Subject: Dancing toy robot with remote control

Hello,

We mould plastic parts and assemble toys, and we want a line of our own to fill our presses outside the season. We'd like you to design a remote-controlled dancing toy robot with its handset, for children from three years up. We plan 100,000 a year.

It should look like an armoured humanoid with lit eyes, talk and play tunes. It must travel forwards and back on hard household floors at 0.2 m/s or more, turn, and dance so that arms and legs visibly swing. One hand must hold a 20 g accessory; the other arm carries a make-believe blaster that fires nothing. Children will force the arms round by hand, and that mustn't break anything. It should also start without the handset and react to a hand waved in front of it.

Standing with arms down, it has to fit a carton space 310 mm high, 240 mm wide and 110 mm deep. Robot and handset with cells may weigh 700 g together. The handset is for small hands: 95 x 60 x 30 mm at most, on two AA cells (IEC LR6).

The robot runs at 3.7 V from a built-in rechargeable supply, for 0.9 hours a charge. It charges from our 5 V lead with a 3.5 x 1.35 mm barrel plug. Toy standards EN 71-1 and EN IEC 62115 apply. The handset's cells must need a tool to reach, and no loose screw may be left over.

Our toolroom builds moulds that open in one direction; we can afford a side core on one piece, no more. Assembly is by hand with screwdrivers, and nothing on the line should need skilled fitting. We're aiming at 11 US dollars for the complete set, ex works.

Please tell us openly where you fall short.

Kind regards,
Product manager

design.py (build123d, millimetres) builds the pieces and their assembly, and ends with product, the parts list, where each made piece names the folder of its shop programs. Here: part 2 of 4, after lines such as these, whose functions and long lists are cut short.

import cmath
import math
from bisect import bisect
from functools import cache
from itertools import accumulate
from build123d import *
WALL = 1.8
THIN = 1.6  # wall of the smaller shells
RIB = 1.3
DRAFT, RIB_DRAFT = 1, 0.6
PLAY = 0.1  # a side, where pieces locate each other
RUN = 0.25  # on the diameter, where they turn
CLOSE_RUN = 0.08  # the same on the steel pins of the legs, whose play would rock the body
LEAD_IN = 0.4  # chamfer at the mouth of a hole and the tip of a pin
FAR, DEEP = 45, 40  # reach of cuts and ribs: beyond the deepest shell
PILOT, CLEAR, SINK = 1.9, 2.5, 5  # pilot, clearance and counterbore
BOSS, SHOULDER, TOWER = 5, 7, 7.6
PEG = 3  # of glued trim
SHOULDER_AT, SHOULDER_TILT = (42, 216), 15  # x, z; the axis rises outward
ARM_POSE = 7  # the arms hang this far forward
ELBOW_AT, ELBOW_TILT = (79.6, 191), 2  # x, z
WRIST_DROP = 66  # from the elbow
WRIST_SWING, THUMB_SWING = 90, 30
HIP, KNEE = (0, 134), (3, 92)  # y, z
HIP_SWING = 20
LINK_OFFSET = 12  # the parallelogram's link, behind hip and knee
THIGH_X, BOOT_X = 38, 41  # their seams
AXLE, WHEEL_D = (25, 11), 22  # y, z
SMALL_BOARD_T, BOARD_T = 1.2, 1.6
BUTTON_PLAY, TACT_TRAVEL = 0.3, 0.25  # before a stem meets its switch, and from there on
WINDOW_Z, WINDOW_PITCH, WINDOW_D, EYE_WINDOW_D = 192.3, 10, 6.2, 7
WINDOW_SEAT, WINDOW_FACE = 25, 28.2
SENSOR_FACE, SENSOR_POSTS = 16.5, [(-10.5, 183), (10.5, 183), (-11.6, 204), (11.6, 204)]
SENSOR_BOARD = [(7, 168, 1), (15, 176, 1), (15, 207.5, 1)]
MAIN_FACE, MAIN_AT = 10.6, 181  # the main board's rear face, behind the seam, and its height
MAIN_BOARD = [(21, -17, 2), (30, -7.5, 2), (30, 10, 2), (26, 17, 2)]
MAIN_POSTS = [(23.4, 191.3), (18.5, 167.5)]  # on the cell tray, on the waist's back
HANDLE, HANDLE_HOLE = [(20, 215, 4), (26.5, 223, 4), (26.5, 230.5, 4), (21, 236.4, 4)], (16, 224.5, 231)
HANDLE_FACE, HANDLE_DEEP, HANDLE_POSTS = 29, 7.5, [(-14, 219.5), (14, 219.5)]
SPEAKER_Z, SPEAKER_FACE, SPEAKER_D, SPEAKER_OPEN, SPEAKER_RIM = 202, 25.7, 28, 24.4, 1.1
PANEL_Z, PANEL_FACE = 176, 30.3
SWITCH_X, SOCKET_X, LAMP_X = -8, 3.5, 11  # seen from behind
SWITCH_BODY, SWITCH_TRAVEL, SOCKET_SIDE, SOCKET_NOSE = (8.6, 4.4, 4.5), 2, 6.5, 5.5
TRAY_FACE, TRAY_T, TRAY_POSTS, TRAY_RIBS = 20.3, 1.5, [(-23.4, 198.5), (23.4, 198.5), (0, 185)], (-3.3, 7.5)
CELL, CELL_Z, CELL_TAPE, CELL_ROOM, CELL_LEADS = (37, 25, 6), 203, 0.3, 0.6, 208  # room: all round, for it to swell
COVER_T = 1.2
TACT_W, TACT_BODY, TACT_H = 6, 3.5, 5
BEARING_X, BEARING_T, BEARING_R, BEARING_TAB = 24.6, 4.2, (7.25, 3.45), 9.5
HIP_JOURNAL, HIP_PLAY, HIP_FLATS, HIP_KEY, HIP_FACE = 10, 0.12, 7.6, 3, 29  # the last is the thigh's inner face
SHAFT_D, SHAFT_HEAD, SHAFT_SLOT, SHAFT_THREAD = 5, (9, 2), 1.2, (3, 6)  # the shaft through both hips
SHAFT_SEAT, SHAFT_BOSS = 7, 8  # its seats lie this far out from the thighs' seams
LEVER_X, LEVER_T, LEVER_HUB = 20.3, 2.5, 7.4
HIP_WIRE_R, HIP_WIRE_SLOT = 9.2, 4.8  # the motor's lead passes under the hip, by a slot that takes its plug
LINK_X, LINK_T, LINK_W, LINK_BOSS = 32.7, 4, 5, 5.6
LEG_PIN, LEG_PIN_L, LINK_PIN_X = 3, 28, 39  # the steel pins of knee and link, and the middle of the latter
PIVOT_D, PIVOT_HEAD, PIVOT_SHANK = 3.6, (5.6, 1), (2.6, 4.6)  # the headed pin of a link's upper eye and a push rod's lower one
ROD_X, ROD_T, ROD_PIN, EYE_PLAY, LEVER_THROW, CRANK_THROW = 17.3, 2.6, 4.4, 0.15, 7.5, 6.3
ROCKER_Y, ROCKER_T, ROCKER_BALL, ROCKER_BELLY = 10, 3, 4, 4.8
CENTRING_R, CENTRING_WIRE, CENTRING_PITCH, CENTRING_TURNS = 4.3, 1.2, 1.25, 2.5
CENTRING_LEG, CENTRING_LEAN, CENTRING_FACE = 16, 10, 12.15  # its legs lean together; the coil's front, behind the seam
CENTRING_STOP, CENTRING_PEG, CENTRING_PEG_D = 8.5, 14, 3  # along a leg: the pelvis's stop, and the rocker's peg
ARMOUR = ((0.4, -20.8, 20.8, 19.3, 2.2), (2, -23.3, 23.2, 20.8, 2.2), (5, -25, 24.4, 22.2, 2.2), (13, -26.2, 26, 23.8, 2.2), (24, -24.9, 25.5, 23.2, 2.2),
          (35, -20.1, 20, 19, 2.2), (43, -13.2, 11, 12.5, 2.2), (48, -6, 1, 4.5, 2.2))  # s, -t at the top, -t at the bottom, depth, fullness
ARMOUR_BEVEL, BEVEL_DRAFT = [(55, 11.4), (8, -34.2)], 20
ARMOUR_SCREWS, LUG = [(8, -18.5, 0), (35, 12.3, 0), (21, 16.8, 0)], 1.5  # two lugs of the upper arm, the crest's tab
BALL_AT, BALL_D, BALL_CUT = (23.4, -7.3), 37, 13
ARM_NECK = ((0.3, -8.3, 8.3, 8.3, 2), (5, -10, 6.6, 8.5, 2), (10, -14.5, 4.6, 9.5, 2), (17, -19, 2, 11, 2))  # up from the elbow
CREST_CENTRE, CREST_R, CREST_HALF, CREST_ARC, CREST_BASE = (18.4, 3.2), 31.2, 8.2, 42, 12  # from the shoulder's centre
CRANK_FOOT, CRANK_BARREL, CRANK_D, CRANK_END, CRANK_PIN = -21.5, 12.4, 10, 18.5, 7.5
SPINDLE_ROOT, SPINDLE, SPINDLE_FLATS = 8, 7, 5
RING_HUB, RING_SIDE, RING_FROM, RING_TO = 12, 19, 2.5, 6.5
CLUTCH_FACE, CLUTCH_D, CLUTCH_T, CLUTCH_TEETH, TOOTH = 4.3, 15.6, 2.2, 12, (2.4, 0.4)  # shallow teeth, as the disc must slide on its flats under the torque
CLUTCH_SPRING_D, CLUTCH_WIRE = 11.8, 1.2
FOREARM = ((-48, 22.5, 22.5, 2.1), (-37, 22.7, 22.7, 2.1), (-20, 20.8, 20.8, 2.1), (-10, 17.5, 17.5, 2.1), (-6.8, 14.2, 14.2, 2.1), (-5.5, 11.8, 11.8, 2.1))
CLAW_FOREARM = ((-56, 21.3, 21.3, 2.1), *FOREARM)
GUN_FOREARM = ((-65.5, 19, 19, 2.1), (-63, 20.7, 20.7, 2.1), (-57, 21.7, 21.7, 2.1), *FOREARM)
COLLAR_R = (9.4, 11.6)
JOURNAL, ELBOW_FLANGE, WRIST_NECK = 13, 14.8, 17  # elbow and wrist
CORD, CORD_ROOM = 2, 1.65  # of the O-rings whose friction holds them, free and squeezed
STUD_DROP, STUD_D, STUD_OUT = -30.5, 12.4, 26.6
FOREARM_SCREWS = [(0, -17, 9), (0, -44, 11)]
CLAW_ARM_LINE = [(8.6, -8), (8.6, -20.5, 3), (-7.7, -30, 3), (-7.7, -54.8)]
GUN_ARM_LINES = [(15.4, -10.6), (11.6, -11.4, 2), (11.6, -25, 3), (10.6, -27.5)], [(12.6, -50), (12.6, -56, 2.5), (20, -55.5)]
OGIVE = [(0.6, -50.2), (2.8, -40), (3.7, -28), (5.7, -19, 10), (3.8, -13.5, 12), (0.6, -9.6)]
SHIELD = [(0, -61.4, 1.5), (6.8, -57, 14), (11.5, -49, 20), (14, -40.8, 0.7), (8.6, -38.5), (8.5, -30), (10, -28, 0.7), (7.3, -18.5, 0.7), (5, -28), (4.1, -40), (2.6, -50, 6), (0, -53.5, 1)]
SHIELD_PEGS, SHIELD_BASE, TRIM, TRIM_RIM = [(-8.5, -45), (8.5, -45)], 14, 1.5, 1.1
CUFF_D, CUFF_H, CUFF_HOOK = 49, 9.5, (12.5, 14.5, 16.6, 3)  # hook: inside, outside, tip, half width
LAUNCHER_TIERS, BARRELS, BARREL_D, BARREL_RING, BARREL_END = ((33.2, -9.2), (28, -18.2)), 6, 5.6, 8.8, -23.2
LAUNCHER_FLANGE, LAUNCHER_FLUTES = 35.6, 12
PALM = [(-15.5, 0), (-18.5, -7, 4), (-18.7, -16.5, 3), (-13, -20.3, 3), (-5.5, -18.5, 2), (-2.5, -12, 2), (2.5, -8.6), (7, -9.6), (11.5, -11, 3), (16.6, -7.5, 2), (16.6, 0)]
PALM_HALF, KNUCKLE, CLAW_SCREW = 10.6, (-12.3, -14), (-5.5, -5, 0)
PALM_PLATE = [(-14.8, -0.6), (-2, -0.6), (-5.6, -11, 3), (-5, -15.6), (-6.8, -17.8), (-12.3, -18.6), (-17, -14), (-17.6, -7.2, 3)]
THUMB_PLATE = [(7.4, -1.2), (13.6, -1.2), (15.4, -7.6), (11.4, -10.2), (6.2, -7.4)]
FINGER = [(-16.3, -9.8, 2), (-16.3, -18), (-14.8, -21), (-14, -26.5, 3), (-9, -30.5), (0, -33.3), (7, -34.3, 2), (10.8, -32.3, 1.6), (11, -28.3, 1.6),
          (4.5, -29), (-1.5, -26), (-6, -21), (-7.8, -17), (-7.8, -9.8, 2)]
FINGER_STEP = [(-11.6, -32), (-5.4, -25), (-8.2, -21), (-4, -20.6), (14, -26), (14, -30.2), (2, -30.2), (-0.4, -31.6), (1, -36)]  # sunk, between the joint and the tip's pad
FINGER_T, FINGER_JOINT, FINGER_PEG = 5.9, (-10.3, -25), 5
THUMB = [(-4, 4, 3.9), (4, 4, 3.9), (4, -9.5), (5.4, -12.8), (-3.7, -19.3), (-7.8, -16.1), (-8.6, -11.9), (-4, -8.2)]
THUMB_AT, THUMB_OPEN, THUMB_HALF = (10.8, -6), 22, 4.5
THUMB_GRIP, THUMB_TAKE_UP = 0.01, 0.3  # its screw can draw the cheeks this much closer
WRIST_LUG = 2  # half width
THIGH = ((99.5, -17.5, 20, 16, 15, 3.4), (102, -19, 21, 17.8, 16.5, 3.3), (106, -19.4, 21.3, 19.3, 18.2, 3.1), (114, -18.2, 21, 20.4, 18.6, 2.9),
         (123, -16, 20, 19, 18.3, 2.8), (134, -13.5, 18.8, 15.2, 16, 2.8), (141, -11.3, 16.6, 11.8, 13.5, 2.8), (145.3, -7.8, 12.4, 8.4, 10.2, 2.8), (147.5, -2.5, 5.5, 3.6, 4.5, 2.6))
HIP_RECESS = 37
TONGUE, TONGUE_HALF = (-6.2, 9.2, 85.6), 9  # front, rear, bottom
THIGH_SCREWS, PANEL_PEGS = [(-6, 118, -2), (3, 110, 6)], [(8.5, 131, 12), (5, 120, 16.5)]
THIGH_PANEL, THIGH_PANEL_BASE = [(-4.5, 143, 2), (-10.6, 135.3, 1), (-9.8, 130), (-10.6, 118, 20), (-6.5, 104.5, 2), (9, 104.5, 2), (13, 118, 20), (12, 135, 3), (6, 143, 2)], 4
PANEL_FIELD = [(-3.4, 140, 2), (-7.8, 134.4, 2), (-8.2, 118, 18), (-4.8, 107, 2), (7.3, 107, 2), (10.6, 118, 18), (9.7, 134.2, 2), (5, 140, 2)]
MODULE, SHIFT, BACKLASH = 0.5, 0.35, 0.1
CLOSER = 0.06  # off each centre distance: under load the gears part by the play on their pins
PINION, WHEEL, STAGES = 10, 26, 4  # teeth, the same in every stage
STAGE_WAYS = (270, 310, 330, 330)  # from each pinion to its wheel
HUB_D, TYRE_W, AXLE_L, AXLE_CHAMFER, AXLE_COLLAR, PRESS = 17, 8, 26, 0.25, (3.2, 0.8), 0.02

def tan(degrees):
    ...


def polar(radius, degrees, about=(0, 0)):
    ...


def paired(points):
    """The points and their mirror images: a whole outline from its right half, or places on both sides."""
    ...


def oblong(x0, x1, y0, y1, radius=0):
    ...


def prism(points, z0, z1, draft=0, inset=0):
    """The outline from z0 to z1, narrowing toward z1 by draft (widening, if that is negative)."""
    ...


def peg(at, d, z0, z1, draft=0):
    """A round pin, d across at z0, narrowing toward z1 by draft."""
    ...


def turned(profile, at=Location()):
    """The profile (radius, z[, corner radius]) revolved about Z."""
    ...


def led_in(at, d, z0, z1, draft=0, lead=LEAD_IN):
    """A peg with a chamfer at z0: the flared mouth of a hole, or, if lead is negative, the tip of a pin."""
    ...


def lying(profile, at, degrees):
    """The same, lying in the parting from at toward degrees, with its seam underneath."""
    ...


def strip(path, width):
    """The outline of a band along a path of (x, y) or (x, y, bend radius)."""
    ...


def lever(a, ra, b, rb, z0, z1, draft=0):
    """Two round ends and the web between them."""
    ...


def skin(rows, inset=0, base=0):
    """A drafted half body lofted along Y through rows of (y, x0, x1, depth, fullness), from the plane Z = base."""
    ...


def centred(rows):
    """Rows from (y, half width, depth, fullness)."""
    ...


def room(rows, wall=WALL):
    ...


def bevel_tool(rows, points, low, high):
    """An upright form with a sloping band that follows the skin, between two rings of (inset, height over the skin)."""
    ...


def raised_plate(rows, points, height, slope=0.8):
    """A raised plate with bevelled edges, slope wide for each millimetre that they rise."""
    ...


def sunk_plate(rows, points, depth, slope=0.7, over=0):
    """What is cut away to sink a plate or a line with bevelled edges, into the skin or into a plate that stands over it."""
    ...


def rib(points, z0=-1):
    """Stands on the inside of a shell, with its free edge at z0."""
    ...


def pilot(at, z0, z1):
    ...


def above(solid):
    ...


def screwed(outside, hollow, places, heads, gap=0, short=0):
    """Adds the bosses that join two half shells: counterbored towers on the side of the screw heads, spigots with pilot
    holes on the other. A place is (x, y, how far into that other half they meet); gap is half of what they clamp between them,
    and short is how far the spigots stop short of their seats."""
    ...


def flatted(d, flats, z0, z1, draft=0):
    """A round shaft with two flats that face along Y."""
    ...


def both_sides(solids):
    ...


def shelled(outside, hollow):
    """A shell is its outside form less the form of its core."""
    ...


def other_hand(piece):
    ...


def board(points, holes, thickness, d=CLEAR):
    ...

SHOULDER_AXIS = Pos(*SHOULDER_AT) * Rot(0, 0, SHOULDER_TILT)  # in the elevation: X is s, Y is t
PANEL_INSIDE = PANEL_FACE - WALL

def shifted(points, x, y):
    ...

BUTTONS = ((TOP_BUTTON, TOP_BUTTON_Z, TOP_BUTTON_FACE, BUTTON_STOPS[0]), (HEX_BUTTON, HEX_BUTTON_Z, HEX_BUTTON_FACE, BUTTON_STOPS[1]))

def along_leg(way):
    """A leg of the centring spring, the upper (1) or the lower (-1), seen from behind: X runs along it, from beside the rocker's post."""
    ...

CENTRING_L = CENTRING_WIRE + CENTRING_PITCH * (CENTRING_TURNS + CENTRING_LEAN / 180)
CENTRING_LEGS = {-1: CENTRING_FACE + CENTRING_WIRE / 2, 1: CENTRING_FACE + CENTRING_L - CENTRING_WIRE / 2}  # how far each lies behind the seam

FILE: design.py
def make_back_handle():
    half, low, high = HANDLE_HOLE
    hole = oblong(-half, half, low, high, 2.5)
    with BuildPart() as handle:
        add(prism(paired(HANDLE), HANDLE_DEEP, 0, DRAFT))
        fillet(handle.faces().sort_by(Axis.Z)[0].edges(), 1.2)
        add(prism(hole, HANDLE_DEEP, 0, -DRAFT), mode=Mode.SUBTRACT)
        add(prism(paired(HANDLE), HANDLE_DEEP, THIN, DRAFT, 1.3) - prism(hole, HANDLE_DEEP, 0, -DRAFT, -1.3), mode=Mode.SUBTRACT)
        add([peg(at, BOSS, HANDLE_DEEP, 1, -RIB_DRAFT) for at in HANDLE_POSTS])
        add([pilot(at, 0, HANDLE_DEEP) for at in HANDLE_POSTS], mode=Mode.SUBTRACT)
    return handle.part


def button(cap, _, face, stop):
    """Its ears bear on the chest's inside at Z = 0, and its stem stands over the switch."""
    high, stem = face - stop, SENSOR_FACE + TACT_H + BUTTON_PLAY - stop
    with BuildPart() as key:
        add(prism(paired(cap), 0, high, DRAFT))
        chamfer(key.faces().sort_by(Axis.Z)[-1].edges(), 0.35)
        add(prism(oblong(-7, 7, -2, 2, 0.5), -1, 0))
        add(prism(paired(cap), -1, high - THIN, DRAFT, 1.1), mode=Mode.SUBTRACT)
        add(peg((0, 0), 2.4, stem, high - 1, -RIB_DRAFT))
    return key.part


def make_top_button():
    return button(*BUTTONS[0])


def make_hexagon_button():
    return button(*BUTTONS[1])


def window(d, foot):
    """A lens on a tube that stands on the sensor board; foot is the tube's bore there. The emitters' tubes are painted black, to screen the receiver."""
    seat, face = WINDOW_SEAT - SENSOR_FACE, WINDOW_FACE - SENSOR_FACE
    with BuildPart() as lens:
        add(turned([(foot / 2, 0), (foot / 2 + 1.2, 0), (d / 2 + 0.9, seat), (d / 2, seat), (d / 2 - 0.05, face), (d / 2 - 0.8, face), (d / 2 - 1.2, face - 0.4), (0, face - 0.1),
                    (0, face - THIN), (d / 2 - 1.3, face - THIN), (d / 2 - 1.2, seat - 1.2), (d / 2 - 0.3, seat - 1.6)]))
    return lens.part


def make_emitter_window():
    return window(WINDOW_D, 5.8)


def make_receiver_window():
    return window(EYE_WINDOW_D, 9)


def make_sensor_board():
    return board(paired(SENSOR_BOARD), SENSOR_POSTS, BOARD_T)


MAIN_HOLES = shifted(paired(MAIN_POSTS), 0, -MAIN_AT)
MAIN_OUTLINE = paired(MAIN_BOARD)


def make_main_board():
    return board(MAIN_OUTLINE, MAIN_HOLES, BOARD_T)


CELL_POCKET = oblong(-CELL[0] / 2 - CELL_ROOM, CELL[0] / 2 + CELL_ROOM, CELL_Z - CELL[1] / 2 - CELL_ROOM, CELL_Z + CELL[1] / 2 + CELL_ROOM, 1)


def make_cell_tray():
    """Clamps speaker, switch and socket into the chest's back; the cell and the main board's upper posts are on its other side."""
    (ear_x, ear_z), (side, low, _), (_, top, _) = TRAY_POSTS[1], *CELL_POCKET[1:3]
    edge, ear_foot = PANEL_Z - 4.5, MAIN_POSTS[0][1] - 2.9
    with BuildPart() as tray:
        add(prism(paired([(14.5, edge, 2), (14.5, ear_foot), (ear_x + 3, ear_foot, 2), (ear_x + 3, ear_z + 3.5, 2), (side + RIB, ear_z + 6), (side + RIB, top + RIB, 2)]), -TRAY_T, 0))
        add([peg(at, BOSS - 0.2, MAIN_FACE - TRAY_FACE, -TRAY_T, -RIB_DRAFT) for at in paired(MAIN_POSTS[:1])])
        add([pilot(at, MAIN_FACE - TRAY_FACE, -TRAY_T - 1) for at in paired(MAIN_POSTS[:1])], mode=Mode.SUBTRACT)
        add([prism(oblong(x - 0.6, x + 0.6, edge + 0.5, low - COVER_T - 0.3), -TRAY_T, -TRAY_T - 4, DRAFT) for x in TRAY_RIBS])  # bear the push of the charging plug
        rim = SPEAKER_FACE - SPEAKER_RIM - TRAY_FACE
        add(peg((0, SPEAKER_Z), SPEAKER_D - 0.2, 0, rim, DRAFT) - peg((0, SPEAKER_Z), SPEAKER_OPEN + 0.4, 0, DEEP, -DRAFT) - prism(oblong(-4, 4, 180, SPEAKER_Z), 0, DEEP, -DRAFT))
        foot = PANEL_INSIDE - SWITCH_BODY[2] - TRAY_FACE
        add([prism(oblong(SWITCH_X + a, SWITCH_X + b, PANEL_Z + way * 1.1, PANEL_Z + way * 2.4), 0, foot, DRAFT) for a, b, way in ((-4, 4, 1), (-4, -1, -1), (1, 4, -1))])
        with BuildSketch(Plane.XY.offset(-TRAY_T)):
            with Locations(*TRAY_POSTS):
                Circle(CLEAR / 2)
            with Locations((SWITCH_X, PANEL_Z)):
                Rectangle(8, 2.2)
            with Locations((SOCKET_X, PANEL_Z)):
                Rectangle(5, 3)
            with Locations((LAMP_X, PANEL_Z)):
                Circle(1.8)
            with Locations(*((x, edge) for x in (SWITCH_X, SOCKET_X, LAMP_X))):  # open to the edge, so that the three go in ready wired
                Rectangle(1.8, 2 * (PANEL_Z - edge))
            with Locations((-8.5, 185)):  # passes the speaker's plug
                RectangleRounded(5.5, 4, 0.8)
        extrude(amount=TRAY_T, mode=Mode.SUBTRACT)
    return tray.part


@cache
def cell_cover_forms():
    """Shuts the cell in on the tray, away from the push rods; seen from the front."""
    deep, (ear_x, ear_z), side = CELL_TAPE + CELL[2] + CELL_ROOM, TRAY_POSTS[1], CELL_POCKET[1][0]
    with BuildPart() as outside:
        add(prism(CELL_POCKET, 0, deep + COVER_T, DRAFT, -COVER_T))
        add(prism(oblong(-ear_x - 3, ear_x + 3, ear_z - 3.5, ear_z + 3.5, 2), 0, COVER_T))
    with BuildPart() as hollow:
        add(prism(CELL_POCKET, -1, deep, DRAFT))
        add([peg(at, CLEAR, -1, COVER_T + 1) for at in TRAY_POSTS[:2]])
        add(prism(oblong(-side - 3, 1 - side, CELL_LEADS - 3, CELL_LEADS + 3), -1, deep - 1.5, DRAFT))  # for the cell's leads
    return outside.part, hollow.part


def make_cell_cover():
    return shelled(*cell_cover_forms())


# ---------------------------------------------------------------- hip linkage, all
# X to the rear, Y up, Z outward along the hip's axis. Its pivots are greased, as the gears are.


def make_hip_bearing():
    pin, seat = (LINK_OFFSET, 0), LINK_X - EYE_PLAY - BEARING_X
    with BuildPart() as bearing:
        add(lever((0, 0), BEARING_R[0], pin, BEARING_R[1], 0, BEARING_T, RIB_DRAFT))
        add(prism(oblong(2.4, 8.4, -BEARING_TAB, BEARING_TAB), 0, THIN) & prism([(0, 0), (7.2, 0), (8.4, 0.45), (8.4, THIN - 0.45), (7.2, THIN), (0, THIN)], -DEEP, DEEP).moved(Plane.XZ.location))  # tabs, with a lead-in
        add(peg(pin, LINK_BOSS, BEARING_T, seat, RIB_DRAFT))
        add(led_in(pin, PIVOT_SHANK[0] - PRESS, seat, seat - PIVOT_SHANK[1] - 0.4, lead=0.25) + peg(pin, PIVOT_SHANK[0] + 0.4, 0, seat - PIVOT_SHANK[1] - 0.4, RIB_DRAFT), mode=Mode.SUBTRACT)
        add(led_in((0, 0), HIP_JOURNAL + HIP_PLAY + 0.06, 0, BEARING_T, RIB_DRAFT), mode=Mode.SUBTRACT)
    return bearing.part


LEVER_END, HUB_END = HIP_FACE + HIP_KEY - LEVER_X, PLAY / 2 - LEVER_X  # the two levers' hubs meet in the middle
LEVER_PIN_SEAT = ROD_X + ROD_T / 2 + EYE_PLAY - LEVER_X
HIP_KEY_D, SHAFT_BORE = HIP_JOURNAL - 0.2, SHAFT_D + 0.1


def make_hip_lever():
    pin, thrust, key = (-LEVER_THROW, 0), BEARING_X - 0.2 - LEVER_X, HIP_FACE - LEVER_X
    jaw = (ROCKER_BALL + HIP_PLAY) / 2
    prong = [(0, -6.4, 0), (ROCKER_Y - 1.5, -6, 2), (ROCKER_Y + 3.4, -4.2, 0.8)]
    fork = [(ROCKER_Y - 2.4, jaw, 0.6), (ROCKER_Y + 1.8, jaw), (ROCKER_Y + 3.8, jaw + 1)]  # flared, to find the rocker's ball
    with BuildPart() as hip_lever:
        add(lever((0, 0), 6.5, pin, 3, 0, LEVER_T))
        add(prism([*prong, *((x, -y, r) for x, y, r in prong[::-1])], 0, LEVER_T))
        add(prism([*fork, *((x, -y, *r) for x, y, *r in fork[::-1])], 0, LEVER_T), mode=Mode.SUBTRACT)
        add([peg((0, 0), 12.6, 0, thrust), peg((0, 0), HIP_JOURNAL, thrust, key, RIB_DRAFT), flatted(HIP_KEY_D, HIP_FLATS, key, LEVER_END)])
        chamfer(hip_lever.faces().sort_by(Axis.Z)[-1].edges(), LEAD_IN)
        add([peg((0, 0), LEVER_HUB, HUB_END, 0, -RIB_DRAFT), peg(pin, 5.6, LEVER_PIN_SEAT, thrust - 0.6)])
        add(led_in(pin, PIVOT_SHANK[0] - PRESS, LEVER_PIN_SEAT, thrust, lead=0.25), mode=Mode.SUBTRACT)
        add([led_in((0, 0), SHAFT_BORE, HUB_END, HUB_END + 3), peg((0, 0), SHAFT_BORE, HUB_END + 3, LEVER_END, -RIB_DRAFT)], mode=Mode.SUBTRACT)
    return hip_lever.part


SHAFT_HALF = THIGH_X + SHAFT_SEAT + PLAY  # to its head, and to the shoulder that the nut is drawn up to


def make_hip_shaft():
    """Ties the legs together and keeps them in line; Z from under its head."""
    r, (head, high), (thread, long), shoulder = SHAFT_D / 2, SHAFT_HEAD, SHAFT_THREAD, -2 * SHAFT_HALF
    with BuildPart() as shaft:
        add(turned([(0, shoulder - long), (thread / 2 - LEAD_IN, shoulder - long), (thread / 2, shoulder - long + LEAD_IN), (thread / 2, shoulder), (r - 0.3, shoulder),
                    (r, shoulder + 0.5), (r, 0), (head / 2, 0), (head / 2, high, 0.6), (0, high)]))
        with Locations((0, 0, high)):
            Box(2 * head, SHAFT_SLOT, high, mode=Mode.SUBTRACT)
    return shaft.part


PIVOT_L = ROD_T + 2 * EYE_PLAY


def pivot_pin_profile():
    """Z from the shoulder that it is pressed down to; the shank is knurled."""
    r, (head, high), (shank, long) = PIVOT_D / 2, PIVOT_HEAD, PIVOT_SHANK
    return [(0, -long), (shank / 2 - 0.3, -long), (shank / 2, 0.5 - long), (shank / 2, 0), (r - 0.2, 0), (r, 0.2), (r, PIVOT_L), (head / 2, PIVOT_L),
            (head / 2, PIVOT_L + high - 0.3), (head / 2 - 0.3, PIVOT_L + high), (0, PIVOT_L + high)]


def make_pivot_pin():
    with BuildPart() as pin:
        add(turned(pivot_pin_profile()))
    return pin.part


ROCKER_REACH = LEVER_X + LEVER_T / 2


def make_rocker():
    """Either way that it tilts, one of its two pegs lifts a leg of the centring spring off its stop."""
    pegs = {way: tuple((along_leg(way) * Pos(CENTRING_PEG, -way * (CENTRING_WIRE + CENTRING_PEG_D) / 2)).position)[:2] for way in CENTRING_LEGS}
    rear, ends = ROCKER_T / 2, {way: z + 1.1 - ROCKER_Y for way, z in CENTRING_LEGS.items()}
    with BuildPart() as rocker:
        with BuildSketch():
            Circle(ROCKER_BELLY + 0.4)
            Polygon(*paired([(4, -ROCKER_BELLY + 0.4), (ROCKER_REACH - 1, -1.1), (ROCKER_REACH - 1, 1.1), (4, ROCKER_BELLY - 0.4)]), align=None)
            with Locations((pegs[1][0], 0)):
                SlotCenterToCenter(2 * pegs[1][1], CENTRING_PEG_D + 0.4, rotation=90)
        extrude(amount=rear, both=True)
        with Locations((-ROCKER_REACH, 0), (ROCKER_REACH, 0)):
            Sphere(ROCKER_BALL / 2)
        add([led_in(at, CENTRING_PEG_D - 0.02, ends[way], rear, -0.5, -0.7) for way, at in pegs.items()])
        add(peg((0, 0), 2 * CENTRING_R + 1.4, rear, CENTRING_FACE - 0.15 - ROCKER_Y) - peg((0, 0), SHOULDER + 0.5, rear, DEEP))  # keeps the coil on its arbor
        add(led_in((0, 0), BOSS + RUN, rear, -rear, lead=0.3), mode=Mode.SUBTRACT)
    return rocker.part


def make_centring_spring():
    with BuildPart() as spring:
        add(turned(oblong(CENTRING_R - CENTRING_WIRE / 2 - 0.01, CENTRING_R + CENTRING_WIRE / 2 + 0.01, CENTRING_FACE - 0.01, CENTRING_FACE + CENTRING_L + 0.01)))
        add([lying(oblong(0, CENTRING_WIRE / 2, 0, CENTRING_LEG), (0, 0), 0).moved(Pos(0, 0, z) * along_leg(way)) for way, z in CENTRING_LEGS.items()])
    return spring.part


SHOULDERS = [Plane((way * SHOULDER_AT[0], 0, SHOULDER_AT[1]), x_dir=(0, 1, 0), z_dir=(way, 0, tan(SHOULDER_TILT))).location * Rot(0, 0, -way * ARM_POSE) for way in (1, -1)]
CRANK_PIN_AXIS = Axis(SHOULDERS[0] * Pos(CRANK_THROW, 0))
ROD_TOP = CRANK_PIN_AXIS.intersect(Plane.YZ.offset(ROD_X))  # where the rod's eye rides on the crank pin


def make_push_rod():
    top = (LEVER_THROW + ROD_TOP.Y, ROD_TOP.Z - HIP[1])
    slanted = ROD_PIN / math.cos(math.radians(SHOULDER_TILT)) + ROD_T * tan(SHOULDER_TILT)  # the upper eye is long, for the slanted crank pin
    with BuildPart() as rod:
        with BuildSketch():
            Circle(PIVOT_D / 2 + 1.4)
            Polygon(*strip([(0, 0), top], 4.2), align=None)
            with Locations(top):
                SlotOverall(slanted + 3, ROD_PIN + 3, rotation=90)
                SlotOverall(slanted + 0.2, ROD_PIN + RUN, rotation=90, mode=Mode.SUBTRACT)
        extrude(amount=ROD_T)
        add([led_in((0, 0), PIVOT_D + HIP_PLAY, z, ROD_T / 2, lead=0.3) for z in (0, ROD_T)], mode=Mode.SUBTRACT)
        add(prism(strip([(t * top[0], t * top[1]) for t in (0.08, 0.9)], 1.8), -0.9, ROD_T + 0.9))  # ribs, against buckling when the clutch slips
    return rod.part


LINK_HUB = BOOT_X - 0.2 - LINK_X  # the lower eye reaches the boot's seam
LINK_LEAN = math.degrees(math.atan2(KNEE[0] - HIP[0], HIP[1] - KNEE[1]))


def make_thigh_link():
    knee, eye = (0, -math.dist(HIP, KNEE)), 6.4
    with BuildPart() as link:
        with BuildSketch():
            Polygon(*strip([(0, 0), knee], LINK_W), align=None)
            Circle(PIVOT_D / 2 + 1.6)
            with Locations(knee):
                Circle(eye / 2)
        extrude(amount=LINK_T)
        add(peg((0, 0), PIVOT_D + 3.6, ROD_T, LINK_T), mode=Mode.SUBTRACT)  # for the pin's head
        add(peg(knee, eye - 0.2, LINK_T, LINK_HUB, RIB_DRAFT))
        add([led_in((0, 0), PIVOT_D + CLOSE_RUN, ROD_T, 0, lead=0.3), led_in(knee, LEG_PIN + CLOSE_RUN, LINK_HUB, 0)], mode=Mode.SUBTRACT)
    return link.part


def coil(d, wire, length):
    with BuildPart() as spring:
        add(turned(oblong(d / 2 - wire, d / 2, 0, length)))
    return spring.part


# ---------------------------------------------------------------- shoulder clutch; Z is s
# Its teeth and the spindle's flats are greased, as the gears are.


def make_shoulder_crank():
    """The barrel's end bears on the inside of the chest's wall, and holds the arm on."""
    pin, shoulder, thrust, keyed = (CRANK_THROW, 0), ARMOUR[0][0], -WALL - 0.3, CLUTCH_FACE - 0.2
    r, root = CRANK_D / 2, SPINDLE_ROOT / 2
    with BuildPart() as crank:
        add(lever((0, 0), CRANK_BARREL / 2 + 0.4, pin, 3.3, CRANK_FOOT, CRANK_FOOT + LEVER_T, RIB_DRAFT))
        add(peg((0, 0), CRANK_BARREL, CRANK_FOOT + LEVER_T, thrust, RIB_DRAFT))
        add(turned([(0, thrust), (r, thrust), (r - 0.05, shoulder), (root, shoulder, 0.4), (root - 0.06, keyed - 0.5), (SPINDLE / 2, keyed), (0, keyed)]))
        add([flatted(SPINDLE - 0.1, SPINDLE_FLATS, keyed, CRANK_END, RIB_DRAFT), led_in(pin, ROD_PIN - 0.15, CRANK_FOOT - CRANK_PIN, CRANK_FOOT, -RIB_DRAFT, -0.3)])
        chamfer(crank.faces().sort_by(Axis.Z)[-1].edges(), 0.3)
        add([peg((0, 0), 7.6, CRANK_FOOT, thrust - 2, RIB_DRAFT), peg((0, 0), 2.9, thrust - 2.5, CRANK_END - 8, RIB_DRAFT), pilot((0, 0), CRANK_END, CRANK_END - 8.5),
             pilot(pin, CRANK_FOOT - CRANK_PIN, CRANK_FOOT)], mode=Mode.SUBTRACT)
    return crank.part


def clutch_teeth(r0, r1):
    wide, high = TOOTH
    tooth = prism([(-wide / 2, 0), (wide / 2, 0), (0, high)], r0, r1).moved(Pos(0, 0, CLUTCH_FACE) * Plane.YZ.location)
    return [tooth.moved(Rot(0, 0, 360 * k / CLUTCH_TEETH)) for k in range(CLUTCH_TEETH)]


def make_clutch_ring():
    square = oblong(-RING_SIDE / 2, RING_SIDE / 2, -RING_SIDE / 2, RING_SIDE / 2, 1.5)
    with BuildPart() as ring:
        add([prism(square, RING_FROM, RING_TO, DRAFT), peg((0, 0), RING_HUB, RING_FROM, ARMOUR[0][0])])
        add([prism(square, CLUTCH_FACE, RING_TO, 0, 1.3), led_in((0, 0), SPINDLE_ROOT + RUN, ARMOUR[0][0], DEEP, lead=0.5)], mode=Mode.SUBTRACT)
        add(clutch_teeth(5, CLUTCH_D / 2 - 0.3))
    return ring.part


CLUTCH_LIFT = TOOTH[1] + 0.3


def make_clutch_disc():
    """Its sleeve meets the retainer just after the teeth have parted: an arm that is bent sideways then leans on the chest and pulls on the spindle."""
    sleeve = CLUTCH_SPRING_D - 2 * CLUTCH_WIRE - 0.15
    with BuildPart() as disc:
        add([peg((0, 0), CLUTCH_D, CLUTCH_FACE, CLUTCH_FACE + CLUTCH_T), peg((0, 0), sleeve, CLUTCH_FACE + CLUTCH_T, CRANK_END - CLUTCH_LIFT, RIB_DRAFT)])
        add(flatted(SPINDLE + 0.15, SPINDLE_FLATS + 0.2, CLUTCH_FACE, DEEP, RIB_DRAFT), mode=Mode.SUBTRACT)
        add(clutch_teeth(4.7, CLUTCH_D), mode=Mode.SUBTRACT)
    return disc.part


CLUTCH_SPRING_L = CRANK_END - CLUTCH_FACE - CLUTCH_T


def make_clutch_spring():
    return coil(CLUTCH_SPRING_D, CLUTCH_WIRE, CLUTCH_SPRING_L)


# ---------------------------------------------------------------- arms; the left front halves are drawn, with X = s and Y = t

ELBOW_AXIS = Pos(*ELBOW_AT) * Rot(0, 0, ELBOW_TILT)
ALONG_S = Rot(0, 0, -90)


def ball(d):
    return Solid.make_sphere(d / 2, Plane((*BALL_AT, 0), x_dir=(0, 0, -1), z_dir=(-1, 0, 0)))


@cache
def armour_forms(back):
    bevel = [*ARMOUR_BEVEL, (-40, -60), (-40, 70), (55, 70)]
    half, tab = RING_SIDE / 2 + PLAY, ARMOUR_SCREWS[2]
    pocket = [(1, -half), (RING_TO + 0.15, -half), (RING_TO + 0.15, half), (1, half), (1, half + RIB), (RING_TO + 0.15 + RIB, half + RIB),
              (RING_TO + 0.15 + RIB, -half - RIB), (1, -half - RIB)]
    with BuildPart() as outside:
        add(skin(ARMOUR).moved(ALONG_S))
        add(prism(bevel, 0, 30, BEVEL_DRAFT), mode=Mode.INTERSECT)
    with BuildPart() as hollow:
        add(room(ARMOUR).moved(ALONG_S))
        add(prism(bevel, -1, 30, BEVEL_DRAFT, WALL - 0.3), mode=Mode.INTERSECT)
        add(ball(BALL_D + 0.4))
        add(rib(pocket), mode=Mode.SUBTRACT)  # holds the clutch ring
        add(lying([(0, -1), (RING_HUB / 2 + PLAY, -1), (RING_HUB / 2 + PLAY, 4), (CLUTCH_D / 2 + 0.5, 4), (CLUTCH_D / 2 + 0.5, 9), (0, 9)], (0, 0), 0))
        add(prism(oblong(tab[0] - 7.4, tab[0] + 7.2, tab[1], 30), -1, LUG + PLAY))  # for the crest's tab
    return screwed(outside.part, hollow.part, ARMOUR_SCREWS, back, LUG)


@cache
def armour(back):
    return shelled(*armour_forms(back))


def make_left_armour_front():
    return armour(False)


def make_right_armour_front():
    return other_hand(armour(False))


def make_right_armour_back():
    return armour(True)


def make_left_armour_back():
    return other_hand(armour(True))


CREST_TAB = (Pos(0, -CREST_BASE) * Rot(0, 0, SHOULDER_TILT) * Pos(*ARMOUR_SCREWS[2][:2])).position


@cache
def crest_forms():
    """X outward, Z up. It sits astride the armour's seam; its forked tab drops over one of the armour's bosses."""
    upright = Plane.XZ.location
    x, z = CREST_CENTRE[0], CREST_CENTRE[1] - CREST_BASE
    reach = CREST_R * math.sin(math.radians(CREST_ARC))
    on_armour = upright * Pos(0, -CREST_BASE) * Rot(0, 0, SHOULDER_TILT) * ALONG_S

    def arch(wall):
        half = CREST_HALF - wall
        rim = [(0, -half - 1), (CREST_R - wall, 0.3 - half, 4.5 - wall), (CREST_R - wall, half - 0.3, 4.5 - wall), (0, half + 1)]
        return turned(rim, upright * Pos(x, z) * Rot(0, 0, -90))

    with BuildPart() as outside:
        add(arch(0))
        add(prism(oblong(x - reach - 0.3, x + reach + 0.3, -20, 20), 0, DEEP, DRAFT), mode=Mode.INTERSECT)
    with BuildPart() as hollow:
        add(arch(THIN))
        add(prism(oblong(x - reach + 3.5, x + reach - 3.5, -20, 20), -1, DEEP, DRAFT), mode=Mode.INTERSECT)
        seat = skin(ARMOUR, -0.06, -0.2).moved(on_armour)
        add([seat, seat.mirror(Plane.XZ)])
        add([prism([(x, z), polar(DEEP, 90 - way * CREST_ARC, (x, z)), (x + way * DEEP, z)], -15, 15).moved(upright) for way in (1, -1)])
        add(prism(oblong(CREST_TAB.X - 4.4, CREST_TAB.X + 4.4, PLAY - LUG, LUG - PLAY), CREST_TAB.Y - 2, DEEP, -RIB_DRAFT)
            - prism(shifted(paired([(2.9, -3), (2.7, 2.7, 2.5)]), CREST_TAB.X, CREST_TAB.Y), -3, 3).moved(upright), mode=Mode.SUBTRACT)
    return outside.part, hollow.part


def make_shoulder_crest():
    return shelled(*crest_forms())

ELBOW_DEPTH = -FOREARM[-1][0] + WALL  # of the bearing in the forearm's top
ELBOW_RING = -ELBOW_DEPTH / 2


@cache
def upper_arm_forms():
    elbow = SHOULDER_AXIS.inverse() * ELBOW_AXIS
    r, flange, under = JOURNAL / 2, ELBOW_FLANGE / 2, -ELBOW_DEPTH - 0.25
    lugs, swell = [p[:2] for p in ARMOUR_SCREWS[:2]], r + CORD - CORD_ROOM
    barrel = [(r, ELBOW_RING - 1.5), (swell, ELBOW_RING - 0.9), (swell, ELBOW_RING + 0.9), (r, ELBOW_RING + 1.5)]  # squeezes the O-ring
    with BuildPart() as outside:
        add(above(ball(BALL_D)))
        add(prism(oblong(BALL_CUT, 80, -60, 60), -1, FAR, DRAFT), mode=Mode.INTERSECT)
        add(skin(ARM_NECK).moved(elbow))
        add(above(lying([(0, under - 2.1), (flange, under - 2), (flange, under - 0.05), (r, under), *barrel, (r, 1), (0, 1)], (0, 0), 90)).moved(elbow))
        add([lever(lugs[0], 4.1, (BALL_CUT + 3, -18), 4.2, 0, LUG), lever(lugs[1], 4.1, (31, 6), 4.2, 0, LUG)])
    with BuildPart() as hollow:
        add(ball(BALL_D - 2 * WALL))
        add(room(ARM_NECK).moved(elbow))
        add(lying(oblong(0, r - THIN, -12, 4), (0, 0), 90).moved(elbow))
        add(lying(oblong(0, CLUTCH_SPRING_D / 2 + 0.8, 0, CRANK_END), (0, 0), 0))
        add([peg(at, BOSS + 0.3, -1, LUG + 1) for at in lugs])
    return outside.part, hollow.part


@cache
def make_upper_arm_half():
    return shelled(*upper_arm_forms())


def make_upper_arm_other_half():
    return other_hand(make_upper_arm_half())


def forearm_shell(rows, studs):
    """What all forearm halves share: the collar with the elbow's bearing, and a round stud on each side listed."""
    top, low = FOREARM[-1][0], -ELBOW_DEPTH - 1
    bore, seat = (JOURNAL + RUN) / 2, JOURNAL / 2 + CORD + 0.03
    with BuildPart() as outside:
        add(skin(rows))
        add(above(lying([(0, top - 1), (COLLAR_R[1] + 0.4, top - 1), (COLLAR_R[0], -0.1, 1), (0, 0.05)], (0, 0), 90)))
        add([above(lying([(0, 18), (STUD_D / 2 + 0.4, 18), (STUD_D / 2 - 0.2, STUD_OUT, 1), (3.6, STUD_OUT + 0.05), (3.4, STUD_OUT - 0.15), (1.2, STUD_OUT - 0.08), (0, STUD_OUT - 0.08)],
                         (0, STUD_DROP), way)) for way in studs])
    with BuildPart() as hollow:
        add(room(rows))
        add(lying([(0, low), (bore, low), (bore, top), (seat, top + 0.1), (seat, -WALL - 0.1), (bore, -WALL), (bore, 1), (0, 1)], (0, 0), 90))
        add([lying([(0, 15), (STUD_D / 2 - THIN, 15), (STUD_D / 2 - WALL, STUD_OUT - WALL), (1.2, STUD_OUT - THIN), (0, STUD_OUT - THIN)], (0, STUD_DROP), way) for way in studs])
    return outside.part, hollow.part


CLAW_ARM_END = CLAW_FOREARM[0][0]


@cache
def claw_forearm_forms(back):
    rows = centred(CLAW_FOREARM)
    plain_outside, plain_hollow = forearm_shell(rows, (0, 180))
    inside, out, _, half = CUFF_HOOK
    with BuildPart() as outside:
        add(plain_outside)
        if not back:
            add(sunk_plate(rows, strip(CLAW_ARM_LINE, 0.5), 0.5), mode=Mode.SUBTRACT)
    with BuildPart() as hollow:
        add(plain_hollow)
        add(lying(oblong(0, (JOURNAL + RUN) / 2, -1, WALL + 1), (0, CLAW_ARM_END), 90))
        add(both_sides([prism(oblong(inside - 0.15, out + 0.25, CLAW_ARM_END - 1, CLAW_ARM_END + WALL + 1), -1, half + PLAY, DRAFT)]))
        if back:
            add(rib(oblong(-10, 10, CLAW_ARM_END + 4.8, CLAW_ARM_END + 4.8 + RIB), WRIST_LUG + 0.05), mode=Mode.SUBTRACT)  # the wrist's stop
    return screwed(outside.part, hollow.part, FOREARM_SCREWS, back)


def make_right_forearm_front():
    return shelled(*claw_forearm_forms(False))


def make_right_forearm_back():
    return shelled(*claw_forearm_forms(True))


GUN_ARM_END, KNOB_FOOT = GUN_FOREARM[0][0], 17.6
LAUNCHER_SEAT = WALL + 0.3  # of its flange, above the forearm's end


@cache
def gun_forearm_forms(back):
    rows, inward = centred(GUN_FOREARM), 0 if back else 180
    plain_outside, plain_hollow = forearm_shell(rows, (180 - inward,))
    shelf = GUN_ARM_END + LAUNCHER_SEAT + THIN + 0.2
    with BuildPart() as outside:
        add(plain_outside)
        if not back:
            add(raised_plate(rows, paired(OGIVE), 0.9))
            add(both_sides([solid for line in GUN_ARM_LINES for solid in sunk_plate(rows, strip(line, 0.5), 0.5)]), mode=Mode.SUBTRACT)
    with BuildPart() as hollow:
        add(plain_hollow)
        add(lying(oblong(0, LAUNCHER_TIERS[0][0] / 2 + PLAY, -1, WALL + 1), (0, GUN_ARM_END), 90))
        add(lying(oblong(0, STUD_D / 2 + 0.2, KNOB_FOOT, 30), (0, STUD_DROP), inward))
        add(rib(oblong(-9, 9, shelf, shelf + RIB), 12), mode=Mode.SUBTRACT)  # over the launcher's flange
        add(rib(oblong(-0.7, 0.7, GUN_ARM_END + 1, shelf + 1), LAUNCHER_TIERS[0][0] / 2 + 0.2), mode=Mode.SUBTRACT)  # its key
        add(rib(oblong(KNOB_FOOT - 0.15 - RIB, KNOB_FOOT - 0.15, -6, 6)).moved(Pos(0, STUD_DROP) * Rot(0, 0, inward)), mode=Mode.SUBTRACT)
        if not back:
            add([peg(at, PEG + 0.1, 10, FAR) for at in SHIELD_PEGS])
    return screwed(outside.part, hollow.part, FOREARM_SCREWS, back)


def make_left_forearm_front():
    return shelled(*gun_forearm_forms(False))


def make_left_forearm_back():
    return shelled(*gun_forearm_forms(True))


def trim_forms(rows, points, base, pegs, field=None):
    """A plate that lies on a skin, with pegs that are glued into the shell; field is the outline of a bevelled swelling on it."""
    down = Pos(0, 0, -base)
    with BuildPart() as outside:
        add(skin(rows, -(TRIM_RIM if field else TRIM)).moved(down))
        if field:
            add((bevel_tool(rows, field, (-0.4, TRIM_RIM - 0.3), (1.2, TRIM + 0.3)) & skin(rows, -TRIM)).moved(down))
        add(prism(points, 0, 20, DRAFT, -0.15), mode=Mode.INTERSECT)
    with BuildPart() as hollow:
        add(skin(rows, -0.06, -0.5).moved(down))
        add([peg(at, PEG - 0.05, z - base, DEEP, -RIB_DRAFT) for *at, z in pegs], mode=Mode.SUBTRACT)
    return outside.part, hollow.part


@cache
def shield_forms():
    return trim_forms(centred(GUN_FOREARM), paired(SHIELD), SHIELD_BASE, [(*at, 18) for at in SHIELD_PEGS])


def make_forearm_shield():
    return shelled(*shield_forms())


def make_launcher_knob():
    r, high = STUD_D / 2, STUD_OUT - KNOB_FOOT
    with BuildPart() as knob:
        add(turned([(r - 1.4, 0), (r + 1.1, 0), (r + 1.1, 1.4), (r + 0.1, 1.4), (r - 0.05, high, 1.5), (3.8, high), (3.2, high - 0.6), (0, high - 0.6),
                    (0, high - 0.6 - THIN), (r - THIN, high - 0.6 - THIN)]))
    return knob.part


def make_launcher():
    """Z up, from the forearm's end."""
    (wide, step), (narrow, end) = ((d / 2, z) for d, z in LAUNCHER_TIERS)
    top, flange = LAUNCHER_SEAT + THIN, LAUNCHER_FLANGE / 2
    barrels = [(0, 0), *(polar(BARREL_RING, 360 * k / BARRELS + 15) for k in range(BARRELS))]
    with BuildPart() as launcher:
        add(turned([(0, end), (narrow - 0.2, end, 0.6), (narrow, step), (wide - 0.2, step, 0.6), (wide, LAUNCHER_SEAT), (flange, LAUNCHER_SEAT), (flange, top), (wide - WALL, top),
                    (wide - WALL - 0.2, step + THIN), (narrow - THIN, step + THIN), (narrow - WALL, end + THIN), (0, end + THIN)]))
        add([peg(at, BARREL_D, end + 0.5, BARREL_END, DRAFT) for at in barrels])
        add([peg(at, BARREL_D - 2.4, BARREL_END, end, DRAFT) for at in barrels], mode=Mode.SUBTRACT)
        flutes = [prism(oblong(r - 0.7, r + 1, -w, w), high, low, -DRAFT) for r, w, high, low in ((wide, 1, -0.5, step - 0.5), (narrow, 0.6, step, end - 0.5))]
        add([flute.moved(Rot(0, 0, 360 * (k + 0.5) / LAUNCHER_FLUTES)) for flute in flutes for k in range(LAUNCHER_FLUTES)], mode=Mode.SUBTRACT)
        add([prism(oblong(-0.9, 0.9, way * (wide + 0.05), way * 20), LAUNCHER_SEAT, top) for way in (1, -1)], mode=Mode.SUBTRACT)  # keyways
    return launcher.part


HOOK_UNDER = CUFF_H + 0.15 + WALL + 0.2


def cuff_windows():
    """The mould's blades that form the undersides of the hooks."""
    _, out, tip, half = CUFF_HOOK
    return both_sides([prism(oblong(out, tip + 0.4, -half - 0.3, half + 0.3), -1, HOOK_UNDER, RIB_DRAFT)])


def make_cuff():
    """Z up, from its underside."""
    r, (inside, _, tip, half) = CUFF_D / 2, CUFF_HOOK
    bore, grip = (WRIST_NECK + RUN) / 2, WRIST_NECK / 2 + CORD_ROOM
    seat = [(grip, WALL), (grip, WALL + 2.6), (grip + 0.3, WALL + 3.2), (grip + RIB, WALL + 3.2), (grip + RIB + 0.1, WALL)]  # of the wrist's O-ring
    with BuildPart() as cuff:
        with BuildSketch(Plane.XZ):
            with BuildLine():
                Polyline((r - 4.4, 0), (bore, 0), (bore, WALL), *seat, (r - 4, WALL), (r - 3.8, CUFF_H), (r - 3, CUFF_H))
                TangentArc((r, CUFF_H / 2), (r - 3, CUFF_H), tangent=(0, 1))
                TangentArc((r, CUFF_H / 2), (r - 4.4, 0), tangent=(0, -1))
            make_face()
        revolve(axis=Axis.Z)
        add(both_sides([prism(oblong(inside - 0.1, tip, -half, half), 1, HOOK_UNDER + THIN, RIB_DRAFT)]))  # hooks into the forearm
        add(cuff_windows(), mode=Mode.SUBTRACT)
    return cuff.part


@cache
def claw_forms(back):
    """Down from the wrist; both halves are drawn as seen from the front."""
    r, flange = JOURNAL / 2, WRIST_NECK / 2
    neck, top = WRIST_DROP + CLAW_ARM_END - 0.2, WRIST_DROP + CLAW_ARM_END + WALL + 0.25
    inside = 1.5 * FINGER_T + PLAY
    with BuildPart() as outside:
        add(prism(PALM, 0, PALM_HALF, DRAFT))
        add([prism(PALM_PLATE, PALM_HALF - 1, PALM_HALF + 0.6), peg(KNUCKLE, 10.4, PALM_HALF - 1, PALM_HALF + 1.4, 5)])
        add(peg(KNUCKLE, 7, PALM_HALF + 0.6, FAR) - Solid.make_sphere(3.6, Plane((*KNUCKLE, PALM_HALF - 1.8))), mode=Mode.SUBTRACT)
        if not back:
            add([prism(THUMB_PLATE, PALM_HALF - 1, PALM_HALF + 0.4), peg(THUMB_AT, 5.6, PALM_HALF - 1, PALM_HALF + 1, 5)])
            add(peg(THUMB_AT, 2.8, PALM_HALF + 0.5, FAR), mode=Mode.SUBTRACT)
        add(above(lying([(0, -1), (flange, -1), (flange, neck - 0.05), (r, neck), (r, top), (flange, top + 0.05), (flange, top + 2), (0, top + 2.1)], (0, 0), 90)))
        if not back:
            add(prism(oblong(-WRIST_LUG, WRIST_LUG, top + 1, top + 4.4), 0, flange - 0.3, RIB_DRAFT))  # meets the forearm's stop
    with BuildPart() as hollow:
        add(prism(PALM, -1, inside, DRAFT, THIN))
        add(lying([(0, -3), (flange - THIN, -3), (flange - THIN, neck - WALL), (r - THIN, neck - THIN), (r - THIN, top + 6), (0, top + 6)], (0, 0), 90))
        add(prism(FINGER, -1, inside, RIB_DRAFT, -0.15))
        flank = THUMB[1][0] + 0.05
        add([prism(oblong(-flank, flank, -14, 0), -1, THUMB_HALF + PLAY, RIB_DRAFT).moved(Pos(*THUMB_AT) * Rot(0, 0, turn)) for turn in (THUMB_OPEN, THUMB_OPEN - THUMB_SWING)])
        add(peg(THUMB_AT, 2 * flank + 0.3, -1, THUMB_HALF + PLAY, RIB_DRAFT))
        add(peg(KNUCKLE, FINGER_PEG - 0.2, 0.2, DEEP, -RIB_DRAFT) - peg(KNUCKLE, 2.2, 0, FAR, RIB_DRAFT), mode=Mode.SUBTRACT)
    return screwed(*screwed(outside.part, hollow.part, [CLAW_SCREW], back), [(*THUMB_AT, 0)], back, THUMB_HALF - THUMB_GRIP, THUMB_TAKE_UP)


def make_claw_front():
    return shelled(*claw_forms(False))


def make_claw_back():
    return other_hand(shelled(*claw_forms(True)))


def make_finger():
    with BuildPart() as finger:
        add(prism(FINGER, 0, FINGER_T, DRAFT))
        add(prism(FINGER, 0, FINGER_T - 2, DRAFT, 1.3) - peg(KNUCKLE, DEEP / 3, 0, DEEP, -DRAFT), mode=Mode.SUBTRACT)  # cored from behind
        add([peg(KNUCKLE, FINGER_PEG + 0.25, 0, DEEP, RIB_DRAFT), prism(FINGER_STEP, FINGER_T - 0.6, DEEP)], mode=Mode.SUBTRACT)
        add(peg(FINGER_JOINT, 4.6, FINGER_T, FINGER_T + 0.6, 10) - peg(FINGER_JOINT, 2.4, 0, FAR))
    return finger.part


def make_thumb():
    with BuildPart() as thumb:
        add(prism(THUMB, 0, 2 * THUMB_HALF, RIB_DRAFT))
        add(prism(THUMB, 0, 2 * THUMB_HALF - WALL, DRAFT, 1.4) & prism(oblong(-20, 20, -30, -4), 0, DEEP, DRAFT), mode=Mode.SUBTRACT)  # cored from behind
        add(peg((0, 0), BOSS + RUN, 0, DEEP, -RIB_DRAFT), mode=Mode.SUBTRACT)
        add(prism(strip([THUMB[-1], THUMB[2]], 0.7), 2 * THUMB_HALF - 0.5, DEEP), mode=Mode.SUBTRACT)  # the knuckle's line
    return thumb.part


# ---------------------------------------------------------------- legs: X to the rear, Y up from the floor, Z out from the seam


def side_of(rows, inner):
    return tuple((*row[:3], row[3 + inner], *row[5:]) for row in rows)


@cache
def thigh_forms(inner):
    rows, (front, rear, bottom) = side_of(THIGH, inner), TONGUE
    face, floor, hip, behind = THIGH_X - HIP_FACE, THIGH[0][0], Pos(*HIP), polar(25, 8, HIP)
    tongue = [(front, floor + 5), (front, bottom, 6), (rear, bottom, 6), (rear, floor + 5)]
    socket, meet = face - HIP_KEY, SHAFT_SEAT - 2  # the floor of the lever's socket; where the inner half's spigot ends in the outer half
    with BuildPart() as outside:
        add(skin(rows))
        add(prism(tongue, 0, TONGUE_HALF, DRAFT))
        if inner:
            add(lever(HIP, HIP_RECESS / 2, behind, HIP_RECESS / 2, face, FAR, -DRAFT), mode=Mode.SUBTRACT)  # clears the pelvis
            add(flatted(HIP_KEY_D - 0.03, HIP_FLATS - 0.03, socket, face + 1).moved(hip), mode=Mode.SUBTRACT)
            add(peg(HIP, SHAFT_BOSS, -meet, 0, -RIB_DRAFT))
        else:
            add(peg(HIP, SHAFT_HEAD[0] + 0.6, SHAFT_SEAT, FAR, -RIB_DRAFT), mode=Mode.SUBTRACT)  # for the shaft's head or nut, under the panel
    with BuildPart() as hollow:
        add(room(rows))
        add(prism(tongue, -1, TONGUE_HALF - THIN, DRAFT, THIN))
        add(prism(oblong(rear + PLAY, rear + 9.5, floor - 2, floor + 4), -1, 0.5 + (THIGH_X - LINK_X if inner else LINK_X + LINK_HUB - THIGH_X), DRAFT))  # for the link
        add(prism(oblong(front + 1.8, front + 5.6, bottom - 2, KNEE[1]), -1, 2))  # for the motor's wires
        add(peg(KNEE, 6, -1, DEEP, -RIB_DRAFT), mode=Mode.SUBTRACT)
        add(peg(KNEE, LEG_PIN + CLOSE_RUN, TONGUE_HALF, -1, -RIB_DRAFT) + led_in(KNEE, LEG_PIN + CLOSE_RUN + 0.02, TONGUE_HALF + 0.1, TONGUE_HALF - 0.5, lead=0.5))
        if inner:
            add([lever(HIP, HIP_RECESS / 2 + WALL, behind, HIP_RECESS / 2 + WALL, face - WALL, DEEP, -DRAFT), peg(HIP, HIP_JOURNAL + 3.2, socket - THIN, DEEP, -RIB_DRAFT),
                 peg(HIP, SHAFT_BOSS, -meet, DEEP, -RIB_DRAFT)], mode=Mode.SUBTRACT)
            add(led_in(HIP, SHAFT_BORE + 0.25, -meet, socket + 0.5, RIB_DRAFT, 0.3))
            with BuildSketch(Plane.XY.offset(2)):
                with BuildLine():
                    sweep_of_boss = CenterArc(HIP, LINK_OFFSET, 1.2 - HIP_SWING, 2 * (HIP_SWING - 1.2))  # with the slot's play, its ends stop the leg at full swing
                    sweep_of_lead = CenterArc(HIP, HIP_WIRE_R, 270 - HIP_SWING, 2 * HIP_SWING)
                SlotArc(sweep_of_boss, LINK_BOSS + 0.5)
                SlotArc(sweep_of_lead, HIP_WIRE_SLOT)
            extrude(amount=face)
        else:
            add(peg(HIP, SHAFT_HEAD[0] + 3.4, meet - 2, DEEP, -RIB_DRAFT), mode=Mode.SUBTRACT)
            add([led_in(HIP, SHAFT_BOSS + 2 * PLAY, meet - 2, meet), led_in(HIP, SHAFT_BORE, meet, SHAFT_SEAT + 0.5)])
            add([peg(at, PEG + 0.1, 5, FAR) for *at, _ in PANEL_PEGS])
    return screwed(outside.part, hollow.part, THIGH_SCREWS, not inner)


@cache
def thigh(inner):
    return shelled(*thigh_forms(inner))


def make_left_thigh_outer():
    return thigh(False)


def make_right_thigh_outer():
    return other_hand(thigh(False))


def make_right_thigh_inner():
    return thigh(True)


def make_left_thigh_inner():
    return other_hand(thigh(True))


@cache
def thigh_panel_forms():
    return trim_forms(side_of(THIGH, False), THIGH_PANEL, THIGH_PANEL_BASE, PANEL_PEGS, PANEL_FIELD)


@cache
def make_left_thigh_panel():
    return shelled(*thigh_panel_forms())


def make_right_thigh_panel():
    return other_hand(make_left_thigh_panel())


def gear_centres():
    """The motor's shaft, the three compound gears and the axle."""
    centres = [AXLE]
    for way in STAGE_WAYS[::-1]:
        centres.insert(0, polar(CLOSER - MODULE * (PINION + WHEEL) / 2, way, centres[0]))
    return centres


GEAR_AT = gear_centres()
MOTOR_AT = GEAR_AT[0]
LINK_KNEE = (KNEE[0] + LINK_OFFSET, KNEE[1])
